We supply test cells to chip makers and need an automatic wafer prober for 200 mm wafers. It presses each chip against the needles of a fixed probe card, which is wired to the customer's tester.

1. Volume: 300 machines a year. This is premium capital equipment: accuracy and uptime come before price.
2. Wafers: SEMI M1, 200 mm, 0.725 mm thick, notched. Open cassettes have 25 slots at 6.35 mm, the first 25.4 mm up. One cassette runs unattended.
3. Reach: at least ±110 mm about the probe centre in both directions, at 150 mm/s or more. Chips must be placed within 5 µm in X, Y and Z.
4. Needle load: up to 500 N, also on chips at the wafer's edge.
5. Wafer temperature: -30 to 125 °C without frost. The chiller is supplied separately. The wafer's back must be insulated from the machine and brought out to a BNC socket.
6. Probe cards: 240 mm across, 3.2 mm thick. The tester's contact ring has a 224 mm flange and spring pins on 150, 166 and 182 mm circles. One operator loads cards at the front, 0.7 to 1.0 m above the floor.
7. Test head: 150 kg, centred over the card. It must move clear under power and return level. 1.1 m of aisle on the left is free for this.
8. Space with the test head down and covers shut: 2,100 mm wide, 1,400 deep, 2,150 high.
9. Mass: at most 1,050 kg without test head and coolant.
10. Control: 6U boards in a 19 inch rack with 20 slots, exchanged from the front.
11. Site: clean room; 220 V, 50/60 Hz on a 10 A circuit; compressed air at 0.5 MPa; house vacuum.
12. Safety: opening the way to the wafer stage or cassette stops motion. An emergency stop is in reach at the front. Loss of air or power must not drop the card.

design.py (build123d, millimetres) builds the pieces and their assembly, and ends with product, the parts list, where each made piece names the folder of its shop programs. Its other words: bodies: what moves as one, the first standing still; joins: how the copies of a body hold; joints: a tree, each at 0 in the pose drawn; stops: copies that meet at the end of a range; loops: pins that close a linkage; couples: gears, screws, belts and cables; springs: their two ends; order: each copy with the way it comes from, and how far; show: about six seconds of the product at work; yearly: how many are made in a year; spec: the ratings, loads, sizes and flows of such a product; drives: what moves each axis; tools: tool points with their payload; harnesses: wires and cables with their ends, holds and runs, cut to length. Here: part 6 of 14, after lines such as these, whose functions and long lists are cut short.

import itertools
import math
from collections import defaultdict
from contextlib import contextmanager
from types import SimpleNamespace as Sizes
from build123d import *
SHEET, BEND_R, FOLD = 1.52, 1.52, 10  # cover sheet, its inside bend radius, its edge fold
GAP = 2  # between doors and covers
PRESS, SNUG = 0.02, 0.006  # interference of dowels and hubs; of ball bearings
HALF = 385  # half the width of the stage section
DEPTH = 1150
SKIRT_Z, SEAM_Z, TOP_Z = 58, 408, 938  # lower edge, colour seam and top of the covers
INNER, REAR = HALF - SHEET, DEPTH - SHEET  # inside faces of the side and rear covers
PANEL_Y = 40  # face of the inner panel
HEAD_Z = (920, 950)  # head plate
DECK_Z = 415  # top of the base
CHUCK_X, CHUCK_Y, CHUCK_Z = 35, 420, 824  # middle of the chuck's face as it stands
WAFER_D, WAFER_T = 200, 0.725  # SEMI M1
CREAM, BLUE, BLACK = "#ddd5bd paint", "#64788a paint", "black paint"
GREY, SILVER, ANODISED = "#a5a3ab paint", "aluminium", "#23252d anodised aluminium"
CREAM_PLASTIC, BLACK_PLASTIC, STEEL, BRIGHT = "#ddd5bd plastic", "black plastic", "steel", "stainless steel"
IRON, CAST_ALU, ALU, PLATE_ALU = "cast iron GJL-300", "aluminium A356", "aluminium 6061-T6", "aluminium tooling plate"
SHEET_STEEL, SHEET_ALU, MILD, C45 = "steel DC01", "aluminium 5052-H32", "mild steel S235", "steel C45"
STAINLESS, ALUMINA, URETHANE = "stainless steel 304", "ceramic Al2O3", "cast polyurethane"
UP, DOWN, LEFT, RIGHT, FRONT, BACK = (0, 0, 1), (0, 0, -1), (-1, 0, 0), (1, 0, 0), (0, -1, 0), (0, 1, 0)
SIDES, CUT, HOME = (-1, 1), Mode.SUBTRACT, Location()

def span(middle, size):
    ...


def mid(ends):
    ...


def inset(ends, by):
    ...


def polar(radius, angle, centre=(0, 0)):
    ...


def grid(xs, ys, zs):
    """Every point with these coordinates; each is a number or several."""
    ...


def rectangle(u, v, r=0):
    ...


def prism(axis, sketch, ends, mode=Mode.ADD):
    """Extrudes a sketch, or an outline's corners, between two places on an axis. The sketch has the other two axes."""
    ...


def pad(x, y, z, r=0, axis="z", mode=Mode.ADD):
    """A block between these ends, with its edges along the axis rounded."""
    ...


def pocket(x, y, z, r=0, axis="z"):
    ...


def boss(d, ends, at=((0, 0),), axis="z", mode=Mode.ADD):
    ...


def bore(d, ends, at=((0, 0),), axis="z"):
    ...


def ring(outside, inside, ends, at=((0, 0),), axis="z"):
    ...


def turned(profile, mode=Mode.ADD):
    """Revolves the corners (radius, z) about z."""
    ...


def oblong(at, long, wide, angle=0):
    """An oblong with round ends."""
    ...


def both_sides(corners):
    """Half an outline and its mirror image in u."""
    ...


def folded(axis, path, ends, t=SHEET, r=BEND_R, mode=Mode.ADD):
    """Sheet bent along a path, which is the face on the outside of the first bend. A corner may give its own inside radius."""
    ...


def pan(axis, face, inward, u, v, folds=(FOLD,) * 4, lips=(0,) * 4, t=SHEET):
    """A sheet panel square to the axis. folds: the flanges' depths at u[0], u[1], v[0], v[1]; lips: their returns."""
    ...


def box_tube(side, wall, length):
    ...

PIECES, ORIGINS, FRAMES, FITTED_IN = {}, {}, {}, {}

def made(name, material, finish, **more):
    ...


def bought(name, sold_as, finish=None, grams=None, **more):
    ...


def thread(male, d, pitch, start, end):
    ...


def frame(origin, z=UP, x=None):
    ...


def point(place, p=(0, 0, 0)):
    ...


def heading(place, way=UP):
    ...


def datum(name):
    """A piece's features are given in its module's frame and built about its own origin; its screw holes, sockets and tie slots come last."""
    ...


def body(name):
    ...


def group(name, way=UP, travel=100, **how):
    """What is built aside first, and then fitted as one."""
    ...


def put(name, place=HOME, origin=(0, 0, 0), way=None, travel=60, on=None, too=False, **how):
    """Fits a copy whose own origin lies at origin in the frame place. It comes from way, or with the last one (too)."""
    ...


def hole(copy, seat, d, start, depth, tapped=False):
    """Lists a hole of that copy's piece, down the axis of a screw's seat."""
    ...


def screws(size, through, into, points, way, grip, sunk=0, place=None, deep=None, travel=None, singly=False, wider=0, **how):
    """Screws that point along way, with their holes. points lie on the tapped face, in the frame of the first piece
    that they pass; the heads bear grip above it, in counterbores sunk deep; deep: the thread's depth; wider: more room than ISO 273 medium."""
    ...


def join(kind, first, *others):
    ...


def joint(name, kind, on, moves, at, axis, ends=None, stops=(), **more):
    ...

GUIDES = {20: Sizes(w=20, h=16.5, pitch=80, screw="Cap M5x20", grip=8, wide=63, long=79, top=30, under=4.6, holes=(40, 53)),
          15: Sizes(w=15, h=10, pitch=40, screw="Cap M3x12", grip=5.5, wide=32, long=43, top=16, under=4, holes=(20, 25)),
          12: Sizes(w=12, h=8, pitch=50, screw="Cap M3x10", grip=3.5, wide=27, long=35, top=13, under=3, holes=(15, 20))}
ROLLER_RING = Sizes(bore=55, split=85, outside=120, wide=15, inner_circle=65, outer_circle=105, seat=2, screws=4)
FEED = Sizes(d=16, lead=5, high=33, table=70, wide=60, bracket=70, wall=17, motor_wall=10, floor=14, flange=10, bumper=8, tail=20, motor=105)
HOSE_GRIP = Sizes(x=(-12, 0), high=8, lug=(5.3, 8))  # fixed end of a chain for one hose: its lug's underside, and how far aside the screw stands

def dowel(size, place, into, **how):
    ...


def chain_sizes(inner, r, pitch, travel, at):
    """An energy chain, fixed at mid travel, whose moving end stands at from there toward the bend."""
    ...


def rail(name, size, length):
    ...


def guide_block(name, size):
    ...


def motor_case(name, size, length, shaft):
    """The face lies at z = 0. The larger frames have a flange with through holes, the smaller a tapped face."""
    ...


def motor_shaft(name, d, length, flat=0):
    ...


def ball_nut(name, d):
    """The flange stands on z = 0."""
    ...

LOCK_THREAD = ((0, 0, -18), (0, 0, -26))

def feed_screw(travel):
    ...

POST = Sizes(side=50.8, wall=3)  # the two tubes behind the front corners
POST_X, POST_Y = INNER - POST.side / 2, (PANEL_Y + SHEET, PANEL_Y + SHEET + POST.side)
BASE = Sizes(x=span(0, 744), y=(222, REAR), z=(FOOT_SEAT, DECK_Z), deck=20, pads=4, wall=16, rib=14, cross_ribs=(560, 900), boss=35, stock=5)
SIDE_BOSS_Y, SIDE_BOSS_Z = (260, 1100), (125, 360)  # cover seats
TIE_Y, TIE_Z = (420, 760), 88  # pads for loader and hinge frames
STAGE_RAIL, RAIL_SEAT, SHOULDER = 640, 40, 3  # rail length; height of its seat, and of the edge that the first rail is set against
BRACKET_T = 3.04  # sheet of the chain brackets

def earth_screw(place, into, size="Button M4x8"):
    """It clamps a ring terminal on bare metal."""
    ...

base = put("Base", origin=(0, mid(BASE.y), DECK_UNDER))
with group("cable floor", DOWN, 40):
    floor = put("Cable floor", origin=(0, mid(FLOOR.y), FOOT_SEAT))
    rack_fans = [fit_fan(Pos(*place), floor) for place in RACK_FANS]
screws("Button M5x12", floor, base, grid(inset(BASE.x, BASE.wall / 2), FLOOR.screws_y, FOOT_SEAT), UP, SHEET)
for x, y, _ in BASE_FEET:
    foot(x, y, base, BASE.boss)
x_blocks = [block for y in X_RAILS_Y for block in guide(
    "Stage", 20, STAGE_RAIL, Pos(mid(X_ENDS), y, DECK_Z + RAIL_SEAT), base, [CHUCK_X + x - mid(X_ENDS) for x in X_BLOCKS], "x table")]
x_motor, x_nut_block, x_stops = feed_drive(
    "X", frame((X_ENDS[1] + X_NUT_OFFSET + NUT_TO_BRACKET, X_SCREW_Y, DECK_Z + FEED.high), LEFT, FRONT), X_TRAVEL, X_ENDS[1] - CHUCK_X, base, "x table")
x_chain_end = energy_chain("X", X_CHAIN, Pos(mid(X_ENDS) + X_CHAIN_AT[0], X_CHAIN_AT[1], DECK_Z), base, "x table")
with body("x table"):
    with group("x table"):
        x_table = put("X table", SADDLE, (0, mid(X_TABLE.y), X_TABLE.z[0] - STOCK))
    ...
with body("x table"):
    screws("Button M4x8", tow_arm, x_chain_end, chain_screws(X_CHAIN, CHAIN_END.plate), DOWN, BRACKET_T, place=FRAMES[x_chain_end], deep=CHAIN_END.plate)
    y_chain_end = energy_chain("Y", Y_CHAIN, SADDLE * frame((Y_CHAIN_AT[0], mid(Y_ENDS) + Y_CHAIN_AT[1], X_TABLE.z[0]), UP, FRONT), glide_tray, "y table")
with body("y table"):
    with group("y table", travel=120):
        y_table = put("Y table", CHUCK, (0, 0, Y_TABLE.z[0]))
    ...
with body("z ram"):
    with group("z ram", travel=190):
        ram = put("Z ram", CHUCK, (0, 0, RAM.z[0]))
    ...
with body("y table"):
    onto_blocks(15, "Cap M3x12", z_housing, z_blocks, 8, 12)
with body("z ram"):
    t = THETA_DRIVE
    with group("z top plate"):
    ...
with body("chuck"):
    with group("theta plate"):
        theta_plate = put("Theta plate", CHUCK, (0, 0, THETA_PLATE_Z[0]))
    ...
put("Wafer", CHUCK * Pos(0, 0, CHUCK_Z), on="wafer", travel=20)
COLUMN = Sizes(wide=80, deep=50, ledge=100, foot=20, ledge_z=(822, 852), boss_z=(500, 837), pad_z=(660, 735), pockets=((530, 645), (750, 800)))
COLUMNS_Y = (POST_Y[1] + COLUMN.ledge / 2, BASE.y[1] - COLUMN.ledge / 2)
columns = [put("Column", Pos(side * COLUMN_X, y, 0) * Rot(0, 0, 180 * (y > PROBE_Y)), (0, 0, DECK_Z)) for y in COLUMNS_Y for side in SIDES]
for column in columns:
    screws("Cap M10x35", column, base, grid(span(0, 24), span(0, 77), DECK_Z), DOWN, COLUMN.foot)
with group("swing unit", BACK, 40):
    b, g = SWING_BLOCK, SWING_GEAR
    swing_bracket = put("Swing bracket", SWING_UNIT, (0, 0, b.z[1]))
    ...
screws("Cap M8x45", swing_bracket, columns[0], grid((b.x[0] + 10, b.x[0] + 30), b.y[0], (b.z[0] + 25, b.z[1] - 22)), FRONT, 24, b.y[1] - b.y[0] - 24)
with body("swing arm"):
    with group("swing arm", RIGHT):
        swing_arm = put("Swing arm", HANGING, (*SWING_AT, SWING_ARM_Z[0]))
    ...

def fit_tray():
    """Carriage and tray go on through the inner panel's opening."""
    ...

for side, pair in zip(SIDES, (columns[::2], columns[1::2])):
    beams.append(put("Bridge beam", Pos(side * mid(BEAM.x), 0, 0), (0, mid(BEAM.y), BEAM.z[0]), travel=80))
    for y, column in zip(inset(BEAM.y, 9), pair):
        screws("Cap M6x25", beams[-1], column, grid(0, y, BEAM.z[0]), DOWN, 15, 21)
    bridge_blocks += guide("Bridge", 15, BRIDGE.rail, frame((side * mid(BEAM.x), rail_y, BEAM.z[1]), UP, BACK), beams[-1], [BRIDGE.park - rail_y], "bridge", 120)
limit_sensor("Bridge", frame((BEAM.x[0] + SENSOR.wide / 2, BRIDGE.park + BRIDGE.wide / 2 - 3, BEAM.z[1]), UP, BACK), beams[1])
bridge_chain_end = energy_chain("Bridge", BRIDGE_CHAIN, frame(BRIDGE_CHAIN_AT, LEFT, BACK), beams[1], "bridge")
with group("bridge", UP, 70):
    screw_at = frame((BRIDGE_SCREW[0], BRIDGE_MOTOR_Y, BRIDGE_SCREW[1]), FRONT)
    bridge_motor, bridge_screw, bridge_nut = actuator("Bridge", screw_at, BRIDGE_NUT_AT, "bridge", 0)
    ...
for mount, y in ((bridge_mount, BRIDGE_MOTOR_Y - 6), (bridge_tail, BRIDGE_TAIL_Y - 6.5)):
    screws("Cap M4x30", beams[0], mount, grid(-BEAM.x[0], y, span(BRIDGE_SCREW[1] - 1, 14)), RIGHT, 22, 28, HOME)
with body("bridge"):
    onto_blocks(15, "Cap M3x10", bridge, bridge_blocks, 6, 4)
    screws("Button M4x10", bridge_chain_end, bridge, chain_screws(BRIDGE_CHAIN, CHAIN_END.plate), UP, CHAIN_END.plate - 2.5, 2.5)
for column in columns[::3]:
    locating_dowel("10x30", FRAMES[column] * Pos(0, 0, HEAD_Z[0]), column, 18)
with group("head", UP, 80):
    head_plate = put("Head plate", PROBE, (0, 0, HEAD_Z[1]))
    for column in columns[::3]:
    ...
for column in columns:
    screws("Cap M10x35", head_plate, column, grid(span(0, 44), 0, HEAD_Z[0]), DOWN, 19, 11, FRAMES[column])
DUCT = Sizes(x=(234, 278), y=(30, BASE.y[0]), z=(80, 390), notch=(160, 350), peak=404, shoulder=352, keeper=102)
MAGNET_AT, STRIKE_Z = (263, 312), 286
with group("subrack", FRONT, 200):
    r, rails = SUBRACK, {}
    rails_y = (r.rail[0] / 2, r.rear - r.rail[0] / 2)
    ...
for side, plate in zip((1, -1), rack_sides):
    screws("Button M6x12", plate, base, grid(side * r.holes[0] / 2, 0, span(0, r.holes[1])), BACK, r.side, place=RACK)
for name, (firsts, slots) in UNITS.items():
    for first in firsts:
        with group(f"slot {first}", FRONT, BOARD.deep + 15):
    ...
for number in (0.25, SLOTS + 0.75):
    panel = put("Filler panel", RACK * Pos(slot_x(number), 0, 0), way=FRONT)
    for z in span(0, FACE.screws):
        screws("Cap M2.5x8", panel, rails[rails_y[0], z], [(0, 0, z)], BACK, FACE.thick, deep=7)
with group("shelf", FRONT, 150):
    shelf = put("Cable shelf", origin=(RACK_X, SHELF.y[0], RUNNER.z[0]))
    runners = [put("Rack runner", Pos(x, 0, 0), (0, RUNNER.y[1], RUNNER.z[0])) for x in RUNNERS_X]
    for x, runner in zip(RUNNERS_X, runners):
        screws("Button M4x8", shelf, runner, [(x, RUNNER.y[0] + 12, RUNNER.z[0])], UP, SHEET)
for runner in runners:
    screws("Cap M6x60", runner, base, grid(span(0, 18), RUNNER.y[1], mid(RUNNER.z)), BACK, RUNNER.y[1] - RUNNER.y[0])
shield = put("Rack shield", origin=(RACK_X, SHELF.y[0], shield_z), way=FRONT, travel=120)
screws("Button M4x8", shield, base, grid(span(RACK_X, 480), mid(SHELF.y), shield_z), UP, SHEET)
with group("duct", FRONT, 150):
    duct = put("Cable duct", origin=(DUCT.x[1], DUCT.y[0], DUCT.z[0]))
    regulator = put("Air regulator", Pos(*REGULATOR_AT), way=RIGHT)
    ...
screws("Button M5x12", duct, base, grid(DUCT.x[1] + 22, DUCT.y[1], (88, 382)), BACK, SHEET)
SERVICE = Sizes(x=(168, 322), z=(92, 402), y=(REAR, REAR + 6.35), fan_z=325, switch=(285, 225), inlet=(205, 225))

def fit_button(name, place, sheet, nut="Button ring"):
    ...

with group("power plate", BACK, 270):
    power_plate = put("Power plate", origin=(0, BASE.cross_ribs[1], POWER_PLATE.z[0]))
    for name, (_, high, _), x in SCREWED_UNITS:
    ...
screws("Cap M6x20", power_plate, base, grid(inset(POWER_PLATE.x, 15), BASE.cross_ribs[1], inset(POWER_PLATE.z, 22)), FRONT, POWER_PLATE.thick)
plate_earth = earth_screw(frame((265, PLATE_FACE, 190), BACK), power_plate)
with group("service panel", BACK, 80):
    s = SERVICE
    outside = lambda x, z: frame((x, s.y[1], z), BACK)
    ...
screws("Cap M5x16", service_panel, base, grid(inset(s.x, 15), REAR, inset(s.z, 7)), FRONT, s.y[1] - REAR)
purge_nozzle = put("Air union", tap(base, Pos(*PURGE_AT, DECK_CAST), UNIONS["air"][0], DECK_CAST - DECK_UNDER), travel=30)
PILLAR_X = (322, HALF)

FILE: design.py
STRIP = Sizes(y=10, z=(897, TOP_Z), recess=(-102, 124), notch=((-331, -279), (904, 927)), ways_x=(-178, 228), hoses_z=912)
PANEL_Z = (SEAM_Z + GAP, TOP_Z - SHEET)
OPENING = [(-306, 738), (-38, 738), (32, 807), (245, 807, 4), (245, 888, 4), (-306, 888)]  # for the tray
STOP_AT, STOP_CUP = (287, 834), Sizes(d=70, deep=24)
BUTTONS = Sizes(x=(250, 308), z=(586, 644), at=284, heights=(629, 604), deep=12, screws_z=663)
CATCH = Sizes(x=194, z=725, wide=48, high=74, y=22)
SWITCH = Sizes(x=(122, 154), y=(8, PANEL_Y - BRACKET_T), z=(505, 567, 606), key_z=(591, 594))
BUZZER = Sizes(at=(275.5, 522.5), d=48, deep=16)  # behind its slots
GROMMET, HINGE_WAY = 25, (700, 172)  # hole; y and z where the hinge's cables leave
PANEL_SCREWS, PANEL_RAIL_T = grid((-60, 155), POST_Y[0], 461), 2.28
PIVOT, PIVOT_D, PIVOT_PLATE, BUSH_SPIGOT = (-372, 14), 5, 6, 7
DOOR_LEFT = PIVOT[0] - 9
UPPER = Sizes(x=(DOOR_LEFT, 246), y=(-24, PANEL_Y - 4), z=(SEAM_Z + GAP, 890), lip=16, stands=116, opens=118)
LOWER = Sizes(x=(DOOR_LEFT, PILLAR_X[0] - GAP), y=(0, 14), z=(SKIRT_Z, UPPER.z[0] - PIVOT_PLATE - 0.2), stands=103, opens=108)
UPPER_SKIN, LOWER_SKIN = UPPER.y[0] + SHEET, LOWER.y[0] + SHEET
LATCH_PLATE = Sizes(x=(118, 176), z=(664, 798), screws=[(149, 733), (161, 690), (136, 690)])
DOUBLER = Sizes(x=(-350, -14), z=(792, 872), thick=2.66, welds_z=(815, 864))
GRIP = Sizes(x=(-10, 205), z=(846, 866))
CREST = Sizes(x=inset(STRIP.recess, GAP), y=(UPPER.y[0], PANEL_Y - 12), top=950, wall=4, lip=14)
DISK_BOX = Sizes(x=(-300, -110), y=78, z=(170, 368), way=(-240, 50))
DISK_HATCH = Sizes(x=inset(DISK_BOX.x, 16), z=inset(DISK_BOX.z, 4), lap=14)
# The drives stand on end. The floppy drive's front lies flush in the box's top, and takes its disk from above
DISKS = Sizes(x=span(mid(DISK_BOX.x), 101.6), y=(DISK_BOX.y - SHEET - 52, DISK_BOX.y - SHEET), z=(DISK_BOX.z[1] - 146, DISK_BOX.z[1]))
FLOPPY = Sizes(y=(DISKS.y[0], DISKS.y[0] + 25.4), z=(DISKS.z[1], DISKS.z[1] + 4), slot=(91, 4, 97))
LATCH, LOCK_AT = Sizes(x=(182, 220), z=(244, 334)), (290, 88)
KEY_LOCK = Sizes(sold="quarter-turn key lock 19 mm", plug=12, collar=15, square=8, cam=(-DUCT.y[0] - 5, -DUCT.y[0] - 2), turn=90)  # its z runs out of the door
COVERS_Z = ((SKIRT_Z, SEAM_Z - GAP / 2), (SEAM_Z + GAP / 2, HEAD_Z[0] - GAP))
SIDE_Y, REAR_X = (POST_Y[1] + GAP, DEPTH), inset(BASE.x, -3.1)
TRANSFER_Y, WAFER_SLIT = 540, (230, (820, 852))  # slit 200 low, where the forks reach the chuck


def swung(door):
    return Pos(*PIVOT) * Rot(0, 0, -door.stands) * Pos(*PIVOT).inverse()


def door_stop(door, x):
    """The point at x, from the pivot, on the face that the door's side meets when it is fully open."""
    across, along = polar(1, 180 - door.opens)
    return x, (PIVOT[0] - DOOR_LEFT - across * x) / along


@made("Front post", MILD, "#55565c paint")
def make_front_post():
    with BuildPart() as p, datum("Front post"):
        box_tube(POST.side, POST.wall, PANEL_Z[1] - GAP - SKIRT_Z)
    return p.part


@made("Panel rail", SHEET_STEEL, "zinc steel")
def make_panel_rail():
    with BuildPart() as p, datum("Panel rail"):
        folded("x", [(POST_Y[0], DECK_Z + 60), (POST_Y[0], DECK_Z), (POST_Y[1] + 35, DECK_Z)], (-100, 195), PANEL_RAIL_T, 2.3)
    return p.part


@made("Inner panel", SHEET_STEEL, CREAM)
def make_inner_panel():
    y, back = (PANEL_Y, PANEL_Y + SHEET), (PANEL_Y, POST_Y[1])
    with BuildPart() as p, datum("Inner panel"):
        pan("y", PANEL_Y, 1, span(0, 2 * INNER - 0.4), PANEL_Z, (0, 0, FOLD, 40))
        for side in SIDES:  # the folds end at the posts
            for z in PANEL_Z:
                pocket((side * (INNER - POST.side - 1), side * HALF), back, span(z, 7))
        pocket((-HALF, PIVOT[0] + 18), back, (UPPER.z[1] - 0.5, TOP_Z))
        prism("y", OPENING, y, CUT)
        pocket(STRIP.notch[0], y, STRIP.notch[1])
        for x in STRIP.ways_x:  # the card clamp's hoses cross in the top strip
            pocket(span(x, 64), y, span(STRIP.hoses_z, 16), 8, "y")
        pocket((-273, -238), y, (546, 597))
        pocket((165, 194), y, (576, 595))
        pocket(BUTTONS.x, y, BUTTONS.z, 2, "y")
        bore(STOP_CUP.d, y, [STOP_AT], "y")
        bore(13, y, [(-333, 778)], "y")
        with Locations(grid(span(BUZZER.at[0], 29), 0, [BUZZER.at[1] + 8.25 * k for k in range(-2, 3)])):  # for the buzzer
            pocket(span(0, 21), y, span(0, 3.5), 1.5, "y")
    return p.part


@made("Stop cup", MILD, "#a07f38 paint")
def make_stop_cup():
    with BuildPart() as p:
        boss(STOP_CUP.d + 4, (-2, STOP_CUP.deep))
        bore(STOP_CUP.d, (0, STOP_CUP.deep))
        bore(22.3, (-2, 0))
    return p.part


STOP_SOLD = "short emergency stop button 22 mm, 40 mm mushroom, two break contacts 24 V"


@bought("Stop button", STOP_SOLD, "#c0283c plastic", 55, material="PA6", threads=[thread(True, 22, 1, (0, 0, 0), (0, 0, -14))])
def make_stop_button():
    with BuildPart() as p:
        turned([(0, -25), (10, -25), (10, -14), (11, -14), (11, 0), (14.5, 0), (14.5, 6), (10, 6), (10, 13), (20, 13), (20, 22, 4), (8, 25), (0, 25)])
        for r in (5, 9, 13):  # rings on the cap
            turned(rectangle(span(r, 1), (24.6 - max(r - 8, 0) / 4, 26)), CUT)
    return p.part


def ring_nut(d):
    with BuildPart() as p:
        ring(d + 6, d, (0, 5))
    return p.part


@bought("Stop button ring", "locking ring M22 x 1", BLACK_PLASTIC, 2, material="PA6", threads=[thread(False, 22, 1, (0, 0, 0), (0, 0, 5))])
def make_stop_button_ring():
    return ring_nut(22)


@bought("Button ring", "locking ring M16 x 1", BLACK_PLASTIC, 1, material="PA6", threads=[thread(False, 16, 1, (0, 0, 0), (0, 0, 5))])
def make_button_ring():
    return ring_nut(16)


def push_button():
    with BuildPart() as p:
        pad(span(0, 30), span(0, 21), (0, 6), 1)
        pad(span(0, 25), span(0, 16), (6, 9), 1)
        boss(16, (-10, 0))
        boss(14, (-28, 0))
    return p.part


BUTTON_THREAD = [thread(True, 16, 1, (0, 0, 0), (0, 0, -10))]


@bought("On button", "lit push button 16 mm, green, 24 V", "#3f9a78 plastic", 12, material="PC", threads=BUTTON_THREAD)
def make_on_button():
    return push_button()


@bought("Off button", "lit push button 16 mm, red, 24 V", "#5e3a40 plastic", 12, material="PC", threads=BUTTON_THREAD)
def make_off_button():
    return push_button()


@made("Button bracket", SHEET_STEEL, CREAM)
def make_button_bracket():
    b, y = BUTTONS, POST_Y[0]
    with BuildPart() as p, datum("Button bracket"):
        folded("x", [(y, b.screws_z + 9), (y, b.z[1] + 2), (y + b.deep, b.z[1] + 2), (y + b.deep, b.z[0] - 8)], inset(b.x, -6))
        bore(16.2, span(y + b.deep, 4), [(b.at, z) for z in b.heights], "y")
    return p.part


@bought("Buzzer", "piezo buzzer 12 V 0.2 W with adhesive ring and leads", BLACK_PLASTIC, 14, material="ABS")
def make_buzzer():
    with BuildPart() as p:
        boss(BUZZER.d, (0, BUZZER.deep))
        bore(BUZZER.d - 10, (0, 2))
    return p.part


@bought("Grommet", "open grommet for hole 25, sheet 1.5, bore 18", "black rubber", 4, material="rubber EPDM")
def make_grommet():
    with BuildPart() as p:
        ring(GROMMET + 6, GROMMET - 7, (-2, SHEET + 2))
        turned(rectangle((GROMMET / 2, GROMMET), (0, SHEET)), CUT)
    return p.part


def grommet(place, into):
    """place lies on the sheet's far face and points through it."""
    hole(into, place * Pos(0, 0, SHEET), GROMMET, 0, SHEET)
    join("snap", put("Grommet", place, travel=10), into)


@made("Catch bracket", STAINLESS, BRIGHT)
def make_catch_bracket():
    c = CATCH
    (low, high), (a, b) = span(c.z, c.high + 8), span(c.z, 50)
    with BuildPart() as p, datum("Catch bracket"):
        folded("x", [(PANEL_Y, low), (PANEL_Y, a), (c.y + SHEET, a), (c.y + SHEET, b), (PANEL_Y, b), (PANEL_Y, high)], span(c.x, c.wide))
        for side in SIDES:
            pocket((c.x + side * 9, c.x + side * c.wide), (0, PANEL_Y), (a - 3.5, b + 3.5))
    return p.part


@made("Switch plate", STAINLESS, BRIGHT)
def make_switch_plate():
    (left, right), low = SWITCH.x, SWITCH.z[0] + 10
    with BuildPart() as p, datum("Switch plate"):
        prism("y", [(left, low, 2), (right + 6, low, 2), (right + 6, 596, 2), (198, 596, 2), (198, 620, 2), (left, 620, 2)], (SWITCH.y[1], PANEL_Y))
    return p.part


INTERLOCK_SOLD = "key-operated safety switch, two break contacts 24 V"


@bought("Interlock", INTERLOCK_SOLD, "#33363f plastic", 70, material="PA6-GF30")
def make_interlock():
    s = SWITCH
    with BuildPart() as p, datum("Interlock"):
        pad(s.x, s.y, s.z[:2], 3, "y")
        pocket(inset(s.x, 4), (s.y[0], s.y[0] + 0.5), (s.z[0] + 6, s.z[1] - 16), 2, "y")
    return p.part


@bought("Interlock head", INTERLOCK_SOLD, "#8c2f38 plastic", 40, material="PA6-GF30")
def make_interlock_head():
    s = SWITCH
    with BuildPart() as p, datum("Interlock head"):
        pad(s.x, s.y, s.z[1:], 3, "y")
        pocket(inset(s.x, 6), (s.y[0], s.y[1] - 6), inset(s.key_z, -1))
    return p.part


@made("Top strip", SHEET_STEEL, CREAM)
def make_top_strip():
    s, deep = STRIP, POST_Y[1] - STRIP.y
    with BuildPart() as p, datum("Top strip"):
        pan("y", s.y, 1, (-HALF, PILLAR_X[0] - 0.5), s.z, (deep, 0, PANEL_Y - s.y - 0.2, deep))
        pocket(s.recess, (s.y, PANEL_Y), s.z)
        pocket(s.notch[0], (s.y, s.y + SHEET), s.notch[1], 2, "y")
        pocket((-INNER, PIVOT[0] + 18), (PANEL_Y - 12, PANEL_Y), (s.z[0], s.z[0] + 5))
    return p.part


@made("Upper pillar", SHEET_STEEL, CREAM)
def make_upper_pillar():
    with BuildPart() as p, datum("Upper pillar"):
        pan("y", 0, 1, PILLAR_X, (SEAM_Z + 0.3, TOP_Z), (PANEL_Y - 0.2, POST_Y[1], 0, POST_Y[1]))
    return p.part


@made("Lower pillar", SHEET_STEEL, BLUE)
def make_lower_pillar():
    with BuildPart() as p, datum("Lower pillar"):
        pan("y", 0, 1, PILLAR_X, (SKIRT_Z, SEAM_Z - 0.3), (PANEL_Y, POST_Y[1], 0, 0))
    return p.part


def pivot_bracket():
    back, z = POST_Y[0] - PIVOT[1], (-PIVOT_PLATE, 0)
    prism("z", [(-17, -8, 7), (17, -8, 7), (17, back), (-17, back)], z)
    pad(span(0, 22), (back - 6, back), (-38, 0))
    bore(PIVOT_D - PRESS, z)


@made("Pivot bracket", STAINLESS, BRIGHT)
def make_pivot_bracket():
    with BuildPart() as p, datum("Pivot bracket"):
        pivot_bracket()
    return p.part


@made("Stop bracket", STAINLESS, BRIGHT)
def make_stop_bracket():
    rear, leg, clear = PANEL_Y - PIVOT[1] - 0.5, (-38, -PIVOT_PLATE), DOOR_LEFT - PIVOT[0] - 0.6
    with BuildPart() as p, datum("Stop bracket"):  # solid stops for the open doors
        pivot_bracket()
        prism("z", both_sides([(-11, rear), door_stop(LOWER, -11), door_stop(LOWER, -6.6)]), leg)  # the lower door's side lies against the whole leg
        prism("z", [door_stop(UPPER, -17), door_stop(UPPER, clear), (clear, rear), (-17, rear)], (0, 12))
    return p.part


@made("Upper door", SHEET_STEEL, CREAM)
def make_upper_door():
    d = UPPER
    with BuildPart() as p, datum("Upper door"):
        pan("y", d.y[0], 1, d.x, d.z, (d.y[1] - d.y[0],) * 4, (0, 0, d.lip, d.lip))
        bore(BUSH_SPIGOT, d.z, [PIVOT])
        pocket(inset(GRIP.x, 8), (d.y[0], UPPER_SKIN), inset(GRIP.z, 2), 6, "y")
    return p.part


@made("Door bush", MILD, CREAM)
def make_door_bush():
    with BuildPart() as p:
        ring(11, PIVOT_D + 0.1, (-10, 0))
        ring(BUSH_SPIGOT - 0.02, PIVOT_D + 0.1, (0, SHEET - 0.1))  # locates the bush in the door's fold
    return p.part


def hat(x, z, skin, top, foot):
    """A hat section along x that stands on a door's skin."""
    folded("x", [(skin, z[0] - foot), (skin, z[0]), (top - SHEET, z[0]), (top - SHEET, z[1]), (skin, z[1]), (skin, z[1] + foot)], x)


@made("Door lip", SHEET_STEEL, CREAM)
def make_door_lip():
    d, half = UPPER, (UPPER.x[1] - UPPER.x[0]) / 2
    with BuildPart() as p:  # the brake folds the returns of two edges only; those of the other two are welded in
        folded("z", [(half - SHEET, -12), (half - SHEET, 0), (half - d.lip, 0)], span(0, d.z[1] - d.z[0] - 2 * d.lip - 1))
    return p.part


@made("Door stiffener", SHEET_STEEL, CREAM)
def make_door_stiffener():
    with BuildPart() as p, datum("Door stiffener"):
        hat(inset(UPPER.x, UPPER.lip + 2), (608, 638), UPPER_SKIN, UPPER_SKIN + 14, 13)
    return p.part


@made("Door grip", SHEET_STEEL, CREAM)
def make_door_grip():
    with BuildPart() as p, datum("Door grip"):
        folded("x", [(UPPER_SKIN, GRIP.z[0] - 13), (UPPER_SKIN, GRIP.z[0]), (UPPER_SKIN + 16, GRIP.z[0]), (UPPER_SKIN + 16, GRIP.z[1] + 6)], GRIP.x)
    return p.part


@made("Door doubler", SHEET_STEEL, CREAM)
def make_door_doubler():
    d, y = DOUBLER, (UPPER_SKIN, UPPER_SKIN + DOUBLER.thick)
    with BuildPart() as p, datum("Door doubler"):
        pad(d.x, y, d.z, 3, "y")
        bore(5, y, grid((*inset(d.x, 26), mid(d.x)), d.welds_z, 0), "y")  # for plug welds
    return p.part


@made("Latch plate", SHEET_STEEL, CREAM)
def make_latch_plate():
    with BuildPart() as p, datum("Latch plate"):
        hat(LATCH_PLATE.x, LATCH_PLATE.z, UPPER_SKIN, 0, 13)
    return p.part


@made("Upper strike", MILD, "zinc steel")
def make_upper_strike():
    y = (-8, -SHEET)
    with BuildPart() as p, datum("Upper strike"):
        pad((LATCH_PLATE.x[0] + 8, LATCH_PLATE.x[1]), y, (682, 741))
        pad((LATCH_PLATE.x[1], CATCH.x + 8), y, span(CATCH.z, 14))
        fillet(p.edges().filter_by(Axis.Y).group_by(Axis.X)[1].sort_by(Axis.Z)[1:3], 3.5)
        pad(span(CATCH.x, 16), (y[0], CATCH.y - 12), span(CATCH.z, 14))
    return p.part


@made("Key bracket", SHEET_STEEL, CREAM)
def make_key_bracket():
    with BuildPart() as p, datum("Key bracket"):
        folded("x", [(UPPER_SKIN, 542), (UPPER_SKIN, SWITCH.key_z[0]), (SWITCH.y[0] - 3, SWITCH.key_z[0])], (SWITCH.x[0], 190))
    return p.part


@bought("Interlock key", "straight key for the safety switch", BRIGHT, 20)
def make_interlock_key():
    s = SWITCH
    with BuildPart() as p, datum("Interlock key"):
        pad(inset(s.x, 1), (s.y[0] - 20, s.y[0] - 4), s.key_z, 2)
        pad(inset(s.x, 9), (s.y[0] - 6, s.y[0] + 20), s.key_z, 2)
        pocket(inset(s.x, 13), (s.y[0] + 8, s.y[0] + 16), s.key_z)
    return p.part


@made("Door crest", URETHANE, CREAM_PLASTIC)
def make_door_crest():
    c, (front, back), z = CREST, CREST.y, UPPER.z[1]
    with BuildPart() as p, datum("Door crest"):
        prism("x", [(front - c.lip, z), (back, z), (back, c.top), (front + 30, c.top, 12), (front - c.lip, z + c.wall)], c.x)
        prism("y", [(c.x[0], z), (c.x[1], z), (c.x[1], c.top, 28), (c.x[0], c.top, 28)], (front - c.lip, back), Mode.INTERSECT)
        (left, right), floor, roof = inset(c.x, 2 * c.wall), z + c.wall, c.top - 2 * c.wall
        room = prism("x", [(front, floor), (back, floor), (back, c.top), (front + 38, c.top)], c.x, Mode.PRIVATE)
        add(room & prism("y", [(left, floor), (right, floor), (right, roof, 20), (left, roof, 20)], UPPER.y, Mode.PRIVATE), mode=CUT)
    return p.part


@made("Lower door", SHEET_STEEL, BLUE, inside="#6f7078 paint")
def make_lower_door():
    d, y = LOWER, (LOWER.y[0], LOWER_SKIN)
    with BuildPart() as p, datum("Lower door"):
        pan("y", d.y[0], 1, d.x, d.z, (PIVOT[1] + 7, d.y[1], PIVOT[1] + 7, PIVOT[1] + 7))
        pocket((PIVOT[0] + 25, d.x[1]), (d.y[1], PANEL_Y), d.z)  # the folds are deeper only at the pivots
        bore(BUSH_SPIGOT, d.z, [PIVOT])
        bore(3.5, (d.z[1] - SHEET, d.z[1]), grid(span(6, 40), 9, 0))
        pocket(LATCH.x, y, LATCH.z, 4, "y")
        bore(19.2, y, [LOCK_AT], "y")
        pocket(inset(DISK_HATCH.x, DISK_HATCH.lap), y, inset(DISK_HATCH.z, DISK_HATCH.lap), 5, "y")
    return p.part


@made("Disk hatch", SHEET_STEEL, BLUE)
def make_disk_hatch():
    with BuildPart() as p, datum("Disk hatch"):
        pad(DISK_HATCH.x, (-SHEET, 0), DISK_HATCH.z, 5, "y")
    return p.part


@made("Disk box", SHEET_STEEL, "#4c4b52 paint")
def make_disk_box():
    b = DISK_BOX
    with BuildPart() as p, datum("Disk box"):
        pan("y", b.y, -1, b.x, b.z, (b.y - LOWER_SKIN - 0.5,) * 2 + (0, 0))
        for z, out in zip(b.z, SIDES):
            folded("x", [(b.y, z - out), (b.y, z + 4 * out), (LOWER_SKIN + SHEET, z + 4 * out), (LOWER_SKIN + SHEET, z + 20 * out)], inset(b.x, BEND_R + SHEET))
        pocket(inset(DISKS.x, -0.7), inset(FLOPPY.y, -0.7), FLOPPY.z, 1)
    return p.part


@bought("Disk drive", "3.5 inch hard disk and floppy drive pair, 5 and 12 V 12 W", BLACK, 1100)
def make_disk_drive():
    (wide, thick, deep), top, x, y = FLOPPY.slot, FLOPPY.z[1], mid(DISKS.x), FLOPPY.y[0] + 9
    with BuildPart() as p, datum("Disk drive"):
        pad(DISKS.x, DISKS.y, DISKS.z)
        pad(DISKS.x, FLOPPY.y, FLOPPY.z)
        pocket(span(x, wide), span(y, thick), (top - deep, top))  # for a disk to ISO 9529, 90 x 94 x 3.3
        pocket(span(x, 36), span(y, 12), (top - 3, top), 3)  # thumb recess
        pad(span(x + 32, 13), span(y + 10, 5), (top, top + 2), 1)  # eject button
    return p.part


@bought("Flush latch", "snap-in flush pull 38 x 90", BLACK_PLASTIC, 32, material="PA6", flexible=True)
def make_flush_latch():
    with BuildPart() as p, datum("Flush latch"):
        pad(inset(LATCH.x, -3), (-1.5, 0), inset(LATCH.z, -3), 6, "y")
        pad(inset(LATCH.x, 0.1), (0, 14), inset(LATCH.z, 0.1), 4, "y")
        prism("x", [(LOWER_SKIN, LATCH.z[0] - 0.5), (LOWER_SKIN, LATCH.z[1] + 0.5), (9, LATCH.z[1] - 0.2), (9, LATCH.z[0] + 0.2)], inset(LATCH.x, 12))
        pocket(inset(LATCH.x, 1.6), (-1.5, 12.5), inset(LATCH.z, 1.6), 2.5, "y")
    return p.part

@made("Lower strike", SHEET_STEEL, "#4c4b52 paint")
def make_lower_strike():
    with BuildPart() as p, datum("Lower strike"):
        hat(span(MAGNET_AT[0], 32), span(STRIKE_Z, 60), LOWER_SKIN, DUCT.y[0] - 12, 13)
    return p.part


@bought("Cam lock", KEY_LOCK.sold, "chrome", 42, threads=[thread(True, 19, 1, (0, 0, 0), (0, 0, KEY_LOCK.cam[1] + 0.1))])
def make_cam_lock():
    k, back = KEY_LOCK, KEY_LOCK.cam[1] + 0.1
    with BuildPart() as p, datum("Cam lock"):
        turned([(0, back), (9.5, back), (9.5, 0), (12, 0), (11, 3), (0, 3)])
        bore(k.plug + 0.1, (back, 3))
        bore(k.collar + 0.2, (1, 3))
        r = k.collar / 2 - 0.1
        prism("z", [(0, -r), (r, -r, r), (r, r, r), (0, r)], (-3.2, 1), CUT)  # the plug's lug stops at its ends
    return p.part


@bought("Lock plug", KEY_LOCK.sold, "chrome", 28)
def make_lock_plug():
    k = KEY_LOCK
    with BuildPart() as p, datum("Lock plug"):
        boss(k.collar, (1, 3))
        r = k.collar / 2 - 0.3
        prism("z", [(0, 0), (r, 0), (r, r, r), (0, r)], (-3, 1))  # lug
        boss(k.plug, (k.cam[1], 1))
        pad(span(0, k.square), span(0, k.square), (mid(k.cam), k.cam[1]))  # drives the cam
        pocket(span(0, 1.5), span(0, 8), (-12, 3))
    return p.part


@bought("Cam lock ring", "locking ring M19 x 1", "zinc steel", 8, threads=[thread(False, 19, 1, (0, 0, 0), (0, 0, 5))])
def make_cam_lock_ring():
    return ring_nut(19)


@bought("Lock cam", "cam 60 for the key lock", "blackened steel", 24)
def make_lock_cam():
    with BuildPart() as p, datum("Lock cam"):
        pad(span(0, 20), (-36, 22), KEY_LOCK.cam, 9)
        pocket(span(0, KEY_LOCK.square + 0.1), span(0, KEY_LOCK.square + 0.1), (mid(KEY_LOCK.cam), 0))
    return p.part


@made("Upper side cover", SHEET_STEEL, CREAM)
def make_upper_side_cover():
    with BuildPart() as p, datum("Upper side cover"):
        pan("x", -HALF, 1, SIDE_Y, COVERS_Z[1], (9,) * 4)
    return p.part


@made("Lower side cover", SHEET_STEEL, BLUE)
def make_lower_side_cover():
    with BuildPart() as p, datum("Lower side cover"):
        pan("x", -HALF, 1, SIDE_Y, COVERS_Z[0], (9,) * 4)
        bore(36, (-HALF, -INNER), [(y, TIE_Z) for y in TIE_Y], "x")
    return p.part


@made("Partition", SHEET_STEEL, BLACK)
def make_partition():
    with BuildPart() as p, datum("Partition"):
        pan("x", HALF, -1, SIDE_Y, COVERS_Z[1], (9,) * 4)
        pocket((INNER, HALF), span(TRANSFER_Y, WAFER_SLIT[0]), WAFER_SLIT[1], 3, "x")
    return p.part


@made("Upper rear cover", SHEET_STEEL, CREAM, inside=BLACK)
def make_upper_rear_cover():
    with BuildPart() as p, datum("Upper rear cover"):
        pan("y", DEPTH, -1, REAR_X, COVERS_Z[1], (FOLD, FOLD, 0, FOLD))
    return p.part


@made("Lower rear cover", SHEET_STEEL, BLUE)
def make_lower_rear_cover():
    with BuildPart() as p, datum("Lower rear cover"):
        pan("y", DEPTH, -1, REAR_X, COVERS_Z[0], (FOLD, FOLD, FOLD, 0))
        pocket(inset(SERVICE.x, -GAP), (REAR, DEPTH), (SERVICE.z[0] - GAP, SEAM_Z))
        with Locations(grid(range(-260, 101, 115), 0, range(140, 201, 12))):
            pocket(span(0, 90), (REAR, DEPTH), span(0, 5), 2, "y")
    return p.part


posts = [put("Front post", Pos(side * POST_X, mid(POST_Y), SKIRT_Z), way=FRONT) for side in SIDES]
for side, post, column in zip(SIDES, posts, columns):
    screws("Cap M6x20", post, column, grid(side * POST_X, POST_Y[1], (DECK_Z + COLUMN.foot / 2, mid(COLUMN.ledge_z))), BACK, POST.wall, POST.side - POST.wall, HOME)
panel_rail = put("Panel rail", origin=(0, POST_Y[0], DECK_Z), way=FRONT)
screws("Button M5x12", panel_rail, base, [(x, POST_Y[1] + 18, DECK_Z) for x, _, _ in PANEL_SCREWS], DOWN, PANEL_RAIL_T, travel=70)
with group("inner panel", FRONT, 90):
    inner_panel = put("Inner panel", origin=(0, PANEL_Y, PANEL_Z[0]))
    stop_at = frame((STOP_AT[0], POST_Y[0] + STOP_CUP.deep, STOP_AT[1]), FRONT)
    join("weld", put("Stop cup", stop_at, way=BACK), inner_panel)  # TIG tacks
    buzzer = join("glue", put("Buzzer", frame((BUZZER.at[0], POST_Y[0], BUZZER.at[1]), BACK)), inner_panel)
    stop_button = fit_button("Stop button", stop_at, 2, "Stop button ring")
    button_bracket = put("Button bracket", origin=(mid(BUTTONS.x), POST_Y[0], BUTTONS.screws_z), way=BACK)
    screws("Button M3x6", inner_panel, button_bracket, grid(span(mid(BUTTONS.x), 22), POST_Y[0], BUTTONS.screws_z), BACK, SHEET)
    power_buttons = [fit_button(name, frame((BUTTONS.at, POST_Y[0] + BUTTONS.deep, z), FRONT), SHEET) for name, z in zip(("On button", "Off button"), BUTTONS.heights)]
    catch_bracket = put("Catch bracket", origin=(CATCH.x, PANEL_Y, CATCH.z), way=FRONT)
    screws("Button M3x6", catch_bracket, inner_panel, grid(span(CATCH.x, 30), PANEL_Y, span(CATCH.z, CATCH.high - 4)), BACK, SHEET)
    upper_catch = put("Magnet catch", Pos(CATCH.x, CATCH.y, CATCH.z), way=FRONT)
    screws("Cap M3x12", upper_catch, catch_bracket, grid(0, 0, span(0, 22)), BACK, 8.5, 3.5)
    with group("interlock", FRONT):
        switch_plate = put("Switch plate", origin=(SWITCH.x[0], PANEL_Y, SWITCH.z[1]))
        switch_at = (mid(SWITCH.x), SWITCH.y[1], SWITCH.z[1])
        interlock, _ = put("Interlock", origin=switch_at, way=FRONT), put("Interlock head", origin=switch_at, too=True)
        for screw in screws("Cap M3x30", interlock, switch_plate, grid(inset(SWITCH.x, 6), SWITCH.y[1], SWITCH.z[1] - 8), BACK, 27, 2):
            hole(inner_panel, FRAMES[screw], 4, 29, 3)  # clears its tip
    screws("Button M3x6", switch_plate, inner_panel, grid((165, 190), PANEL_Y, 608), BACK, BRACKET_T)
screws("Button M4x8", inner_panel, panel_rail, PANEL_SCREWS, BACK, SHEET)
for side, post in zip(SIDES, posts):
    screws("Button M4x8", inner_panel, post, grid(side * POST_X + 14, POST_Y[0], (461, 871)), BACK, SHEET)
fit_tray()
pivot_frames = [Pos(*PIVOT, z) * Rot(0, turn, 0) for z, turn in ((LOWER.z[0] - 0.1 - PIVOT_PLATE, 180), (UPPER.z[0] - 0.1, 0), (UPPER.z[1] + 0.1, 180))]
pivot_brackets = [put(name, place, way=FRONT) for name, place in zip(("Stop bracket", "Stop bracket", "Pivot bracket"), pivot_frames)]
for bracket in pivot_brackets:
    screws("Button M4x10", bracket, posts[0], grid(0, POST_Y[0] - PIVOT[1], (-17, -31)), BACK, 6, 11 * (bracket != pivot_brackets[2]))
strip = put("Top strip", origin=(0, STRIP.y, TOP_Z), way=FRONT, travel=90)
screws("Button M3x6", strip, inner_panel, grid((-300, -130, 150, 300), PANEL_Y + 25, PANEL_Z[1]), DOWN, SHEET)
for name, z in (("Lower pillar", (SKIRT_Z, SEAM_Z)), ("Upper pillar", (SEAM_Z, TOP_Z))):
    screws("Button M3x6", put(name, origin=(HALF, 0, z[0]), way=FRONT, travel=100), posts[1], grid(INNER, mid(POST_Y), inset(z, 70)), LEFT, SHEET)
for name, side, pair in (("Upper side cover", -1, columns[::2]), ("Partition", 1, columns[1::2])):
    cover = put(name, origin=(side * HALF, mid(SIDE_Y), COVERS_Z[1][0]), way=(side, 0, 0))
    for y, column in zip(COLUMNS_Y, pair):
        screws("Button M4x10", cover, column, grid(side * INNER, y, COLUMN.boss_z), (-side, 0, 0), SHEET)
with group("lower side cover", LEFT, 60):
    cover = put("Lower side cover", origin=(-HALF, mid(SIDE_Y), SKIRT_Z))
    grommet(frame((-INNER, *HINGE_WAY), LEFT), cover)
screws("Button M4x10", cover, base, grid(-INNER, SIDE_BOSS_Y, SIDE_BOSS_Z), RIGHT, SHEET)
base_earth = earth_screw(frame((-335, BASE.y[0], 350), FRONT), base)


def door_shell(name, door):
    shell = put(name, swung(door), (*PIVOT, door.z[0]))
    for z, outward, inward in zip(inset(door.z, SHEET), (DOWN, UP), (UP, DOWN)):
        join("weld", put("Door bush", frame((*PIVOT, z), outward), way=inward), shell)  # TIG
    return shell


with body("lower door"), group("lower door", (*polar(1, -LOWER.stands), 0)):
    at, inward = swung(LOWER), heading(swung(LOWER), BACK)
    lower_door = door_shell("Lower door", LOWER)
    lower_strike = join("weld", put("Lower strike", at, (MAGNET_AT[0], LOWER_SKIN, STRIKE_Z), inward), lower_door)  # spot welds
    with group("disk box", inward):
        box_at = (mid(DISK_BOX.x), DISK_BOX.y - SHEET, mid(DISK_BOX.z))
        disk_box, disks = put("Disk box", at, box_at), put("Disk drive", at, box_at, path=[(0, 0, -8), heading(at, (0, -90, 0))])
        screws("Button M3x6", disk_box, disks, grid(span(box_at[0], 90), box_at[1], span(mid(DISKS.z), 70)), FRONT, SHEET)
    join("weld", disk_box, lower_door)  # spot welds
    grommet(at * frame((*DISK_BOX.way, DISK_BOX.z[0] - 4 + SHEET), DOWN), disk_box)
    door_earth = earth_screw(at * Pos(DISK_BOX.x[0] + 15, 55, DISK_BOX.z[1] + 4), disk_box, "Button M3x6")
    disk_hatch = put("Disk hatch", at, (box_at[0], 0, box_at[2]), heading(at, FRONT))
    screws("Button M3x6", disk_hatch, lower_door, grid(inset(DISK_HATCH.x, DISK_HATCH.lap / 2), 0, box_at[2]), BACK, SHEET)
    join("snap", put("Flush latch", at, (mid(LATCH.x), 0, mid(LATCH.z)), heading(at, FRONT)), lower_door)
    lock_at = at * frame((LOCK_AT[0], 0, LOCK_AT[1]), FRONT)
    key_lock = [put("Cam lock", lock_at), put("Lock plug", lock_at, on="lock plug", too=True)]
    put("Cam lock ring", lock_at * frame((0, 0, -SHEET), DOWN))
    with body("lock plug"):
        screws("Button M5x12", put("Lock cam", lock_at, (0, 0, KEY_LOCK.cam[1]), inward), key_lock[1], [(0, 0, mid(KEY_LOCK.cam))], UP, 1.5)
with body("upper door"), group("upper door", (*polar(1, -UPPER.stands), 0)):
    at, inward = swung(UPPER), heading(swung(UPPER), BACK)
    upper_door = door_shell("Upper door", UPPER)
    welded = {name: join("weld", put(name, at, (x, UPPER_SKIN, z), inward, 70), upper_door) for name, x, z in (  # spot welds
        ("Door stiffener", mid(UPPER.x), 623), ("Door grip", mid(GRIP.x), GRIP.z[0]),
        ("Latch plate", mid(LATCH_PLATE.x), mid(LATCH_PLATE.z)), ("Key bracket", SWITCH.x[0], SWITCH.key_z[0]))}
    join("weld", put("Door doubler", at, (mid(DOUBLER.x), UPPER_SKIN, mid(DOUBLER.z)), inward, 70), upper_door)
    for turn in (0, 180):
        join("weld", put("Door lip", at * Pos(mid(UPPER.x), UPPER.y[1], mid(UPPER.z)) * Rot(0, turn, 0), way=inward, travel=30), upper_door)
    upper_strike = put("Upper strike", at, (CATCH.x, -SHEET, CATCH.z), path=[heading(at, (0, -13, 0)), heading(at, (-100, 0, 0)), heading(at, (0, 70, 0))])
    screws("Button M4x8", welded["Latch plate"], upper_strike, [(x, -SHEET, z) for x, z in LATCH_PLATE.screws], FRONT, SHEET)
    key_at = (mid(SWITCH.x), SWITCH.y[0] - 12, SWITCH.key_z[0])
    screws("Button M3x6", put("Interlock key", at, key_at, inward), welded["Key bracket"], grid(span(key_at[0], 18), *key_at[1:]), DOWN, 3)
    crest = put("Door crest", at, (mid(CREST.x), CREST.y[1], UPPER.z[1]))
    screws("Button M3x6", crest, upper_door, grid(inset(CREST.x, 30), UPPER.y[1] - 14, UPPER.z[1]), DOWN, CREST.wall)
for bracket, (size, z, out, door) in zip(pivot_brackets, (("5x16", LOWER.z[0] - PIVOT_PLATE, 32, LOWER), ("5x28", LOWER.z[1] - 11, 50, UPPER), ("5x16", UPPER.z[1] - 10, -40, UPPER))):
    dowel(size, Pos(*PIVOT, z), bracket, path=[(0, 0, out), heading(swung(door), (30, 0, 0)), heading(swung(door), (30, 40, 0))])
for name, door, stops in (("upper door", UPPER, [[upper_door, pivot_brackets[1]], [upper_strike, upper_catch]]), ("lower door", LOWER, [[lower_door, pivot_brackets[0]], [lower_strike, lower_catch]])):
    joint(name, "hinge", "frame", name, (*PIVOT, door.z[0]), UP, [door.stands - door.opens, door.stands], stops, holds_by="hand")
joint("door lock", "hinge", "lower door", "lock plug", point(lock_at), heading(lock_at, DOWN), [0, KEY_LOCK.turn], [key_lock] * 2, holds_by=key_lock)


# ======================================================================== loader frame, elevator and wafer handler
LOADER_X, LOAD_X, CASSETTE_Y = (HALF + 3, 812), 594, 150
TUBE = Sizes(side=25.4, wall=3)
FRAME_X, FRAME_Y, FRAME_Z = (HALF + 5, LOADER_X[1] - SHEET), (45, REAR), (TIE_Z - TUBE.side / 2, TOP_Z - SHEET)
TUBES_X, TUBES_Y = inset(FRAME_X, TUBE.side / 2), inset(FRAME_Y, TUBE.side / 2)
LEVELS = (TIE_Z, 615, FRAME_Z[1] - TUBE.side / 2)  # of the rails' middles
LOADER_FEET_Y, FOOT_BAR = (200, 1060), Sizes(wide=50.8, thick=19.05)
MAST_AT, MAST_PLATE = (782, 470), Sizes(x=(735, FRAME_X[1] - TUBE.side), thick=9.53, long=110)
MAST_WAY = ((MAST_AT[0] - 22, MAST_PLATE.x[1]), span(MAST_AT[1], 34))  # the cables rise through it
ELEVATOR = Sizes(x=(522, 675), y=(318, 330), z=(200, 805), screw_x=558, rail_x=632, rail=470, stroke=300, raised=950, blocks=80)
CASSETTE = Sizes(pitch=6.35, first=25.4, slots=25, high=203.2, slot=1.7, wide=233, bar=180)  # wafer slots 200
BLADES_Z = (CHUCK_Z + 4, CHUCK_Z + 4 + 2 * CASSETTE.pitch)  # undersides of the load and unload forks
BLADE = Sizes(thick=2, foil=0.3, wide=80, neck=50, root=(125, 150), tip=-130, notch=44, wafer=-70, port=2.5, pad=1, clamp=1.9)
SERVED_SLOT = 10  # stands at the load fork's height; the lot's last wafer waits below it
STAGE_Z = BLADES_Z[0] + BLADE.thick + WAFER_T / 2 - CASSETTE.first - (SERVED_SLOT - 1) * CASSETTE.pitch
CASSETTE_STAGE = Sizes(x=span(LOAD_X, 240), y=(CASSETTE_Y - 95, ELEVATOR.y[0] - FEED.table), z=(STAGE_Z - 12, STAGE_Z))
SLEDGE = Sizes(x=span(LOAD_X, 176), y=(CASSETTE_STAGE.y[1] - 12, CASSETTE_STAGE.y[1]), z=(STAGE_Z - 310, STAGE_Z - 150), gusset=10)
SLEDGE_NUT_Z = STAGE_Z - 205
GUSSETS_X = inset(SLEDGE.x, 8)
HANDLER = Pos(LOAD_X, TRANSFER_Y, 0)
FORK_STROKE = TRANSFER_Y + BLADE.wafer - CASSETTE_Y
HANDLER_DECK_Z = (LEVELS[1] + TUBE.side / 2, LEVELS[1] + TUBE.side / 2 + 12)
DECK_RAILS_Y = (TRANSFER_Y - 80, TRANSFER_Y + 170)
HUB_Z, HUB_PILOT = (HANDLER_DECK_Z[1] - ROLLER_RING.seat + ROLLER_RING.wide, 775), 30
# The belts are taut with the motors in the middle of their slots.
TURN_BELT = Sizes(pitch=3, teeth=(107, 21), wheel=101.4, pinion=19.4, motor=(0, 125.2), z=(HUB_Z[0] + 2, HUB_Z[0] + 11), thick=1.4, take_up=3)
BELT_LEAD = TURN_BELT.pitch * TURN_BELT.teeth[1]  # at one turn of a motor
PULLEY_HUB = Sizes(d=14, top=17, screw_z=13.5)
TURNTABLE = Sizes(d=400, wide=264, z=(HUB_Z[1], HUB_Z[1] + 10))
FORK = Sizes(rail=360, rail_x=52, belt_x=24, pulleys_y=(-180, 177), block_y=FORK_STROKE / 2, belt_z=(TURNTABLE.z[1] + 3, TURNTABLE.z[1] + 12))
ARM_Z = TURNTABLE.z[1] + GUIDES[12].top
ARM_Y, BELT_RUN = inset(BLADE.root, 1.5), FORK.belt_x + TURN_BELT.pinion / 2
BELT_CLAMP = Sizes(y=span(FORK.block_y, 16), thick=3, screws=6)
FORK_SENSOR, FORK_STOPS = (72, FORK.block_y + 8), (62, (FORK_STROKE + GUIDES[12].long + 5) / 2)
TURN_SENSOR_X = 30
SPINDLE = Sizes(top=BLADES_Z[0] - 14, lift=20, pad=36, motor_z=TURNTABLE.z[0] - 46, cylinder=(38, BLADE.wafer), motor=32, bore=2.5, screw_z=15)
SPINDLE_CARRY = SPINDLE.top + SPINDLE.lift - BLADES_Z[0] - BLADE.thick  # by which it lifts the wafer off the fork
ELEVATOR_MOTOR, ELEVATOR_SCREW = "stepping motor 60 mm 24 V 1.1 N m with brake", f"rolled ball screw 16 x 5, travel {ELEVATOR.stroke}"
ELEVATOR_GUIDE, FORK_GUIDE = f"linear guide 20 x {ELEVATOR.rail}, two flanged blocks", f"miniature linear guide 12 x {FORK.rail}"
HANDLER_MOTOR, SPINDLE_MOTOR = "stepping motor 42 mm 24 V 0.36 N m", "hollow shaft stepping motor 28 mm 24 V 0.06 N m with rotary vacuum seal"
SPINDLE_CYLINDER, SPINDLE_AIR = f"non-rotating compact air cylinder 12 x {SPINDLE.lift} with two reed switches", (12, SPINDLE.lift, 0, 1)
ARM_BAR, HOSE_LANE, HOSE_EAR = 10, 83, 9  # thickness of the arms' bars; the forks' hoses run so far from the middle, gripped by an ear so wide
HOSE_CHAIN = chain_sizes((5, 5), 20, 10, FORK_STROKE, FORK_STROKE / 2)
HOSE_Z, HOSE_CHAIN_Y = BLADES_Z[0] - ARM_BAR / 2, ARM_Y[1] + 0.1 - HOSE_CHAIN.at
HOSE_BED = TURNTABLE.z[1] - HOSE_GRIP.lug[0]
HUB_BORE, HUB_SLOT = 25, Sizes(wide=20, z=(688, 766))
RISER = Sizes(wide=25.4, thick=4.76, z=(80, 925), y=300)  # flat bars to which rising cables are tied
HANDLER_LOOP_Y = 690  # the cross rail from which the handler's cables rise


def frame_tube(name, tube, ends):
    with BuildPart() as p, datum(name):
        box_tube(tube.side, tube.wall, ends[1] - ends[0])
    return p.part


@made("Loader post", MILD, BLACK)
def make_loader_post():
    return frame_tube("Loader post", TUBE, FRAME_Z)


@made("Loader long rail", MILD, BLACK)
def make_loader_long_rail():
    return frame_tube("Loader long rail", TUBE, inset(FRAME_Y, TUBE.side))


@made("Loader cross rail", MILD, BLACK)
def make_loader_cross_rail():
    return frame_tube("Loader cross rail", TUBE, inset(FRAME_X, TUBE.side))


@made("Loader foot bar", MILD, BLACK)
def make_loader_foot_bar():
    with BuildPart() as p, datum("Loader foot bar"):
        pad(span(0, FRAME_X[1] - FRAME_X[0] - 2 * TUBE.side), span(0, FOOT_BAR.wide), (0, FOOT_BAR.thick))
    return p.part


@made("Cable riser", MILD, BLACK)
def make_cable_riser():
    with BuildPart() as p, datum("Cable riser"):
        pad(span(0, RISER.thick), span(0, RISER.wide), RISER.z)
    return p.part


def riser(x, side, y, rails):
    """Welds a riser to the rails' faces at x, on that side of them."""
    return join("weld", put("Cable riser", Pos(x + side * RISER.thick / 2, y, 0), (0, 0, RISER.z[0]), (side, 0, 0), 30), *rails)


@made("Mast plate", MILD, BLACK)
def make_mast_plate():
    with BuildPart() as p, datum("Mast plate"):
        pad(MAST_PLATE.x, span(MAST_AT[1], MAST_PLATE.long), (FRAME_Z[1] - MAST_PLATE.thick, FRAME_Z[1]))
        pocket((MAST_WAY[0][0], FRAME_X[1]), MAST_WAY[1], FRAME_Z, 8)
    return p.part


@made("Elevator column", ALU, ANODISED)
def make_elevator_column():
    e = ELEVATOR
    with BuildPart() as p, datum("Elevator column"):
        pad(e.x, e.y, (FRAME_Z[0], e.z[1]))
    return p.part


@made("Elevator rail seat", ALU, ANODISED)
def make_elevator_rail_seat():
    e = ELEVATOR
    with BuildPart() as p, datum("Elevator rail seat"):
        pad(span(e.rail_x, 25), (e.y[0] - RAIL_SEAT, e.y[0]), (e.z[1] - e.rail, e.z[1]))
    return p.part


@bought("Elevator rail", ELEVATOR_GUIDE, STEEL, 1080)
def make_elevator_rail():
    return rail("Elevator rail", 20, ELEVATOR.rail)


@bought("Elevator block", ELEVATOR_GUIDE, STEEL, 460)
def make_elevator_block():
    return guide_block("Elevator block", 20)


@bought("Elevator motor", ELEVATOR_MOTOR, BLACK, 1300)
def make_elevator_motor():
    return motor_case("Elevator motor", 60, FEED.motor, 14)


@bought("Elevator motor shaft", ELEVATOR_MOTOR, STEEL, 58)
def make_elevator_motor_shaft():
    return motor_shaft("Elevator motor shaft", 14, 28)


@bought("Elevator screw", ELEVATOR_SCREW, STEEL, 600, threads=[thread(True, 12, 1, *LOCK_THREAD)])
def make_elevator_screw():
    return feed_screw(ELEVATOR.stroke)


@bought("Elevator nut", ELEVATOR_SCREW, STEEL, 190)
def make_elevator_nut():
    return ball_nut("Elevator nut", 16)


@made("Elevator sledge", ALU, ANODISED)
def make_elevator_sledge():
    with BuildPart() as p, datum("Elevator sledge"):
        pad(SLEDGE.x, SLEDGE.y, SLEDGE.z, 3, "y")
    return p.part


@made("Stage gusset", ALU, ANODISED)
def make_stage_gusset():
    back, low, top = SLEDGE.y[0], SLEDGE.z[0], CASSETTE_STAGE.z[0]
    with BuildPart() as p, datum("Stage gusset"):
        prism("x", [(back, low), (back, top), (back - 150, top), (back - 150, top - 25, 8), (back - 30, low, 8)], span(0, SLEDGE.gusset))
    return p.part


@made("Cassette stage", ALU, ANODISED)
def make_cassette_stage():
    s = CASSETTE_STAGE
    with BuildPart() as p, datum("Cassette stage"):
        pad(s.x, s.y, s.z, 8)
        groove, z = span(LOAD_X, CASSETTE.bar + 0.4), (STAGE_Z - 4, STAGE_Z)
        pocket(groove, span(CASSETTE_Y, 6.6), z)  # takes the cassette's H-bar; its flat ends place it within 0.2 sideways
        for x in inset(groove, 4):
            prism("z", oblong((x, CASSETTE_Y), 18, 8, 90), z, CUT)
    return p.part
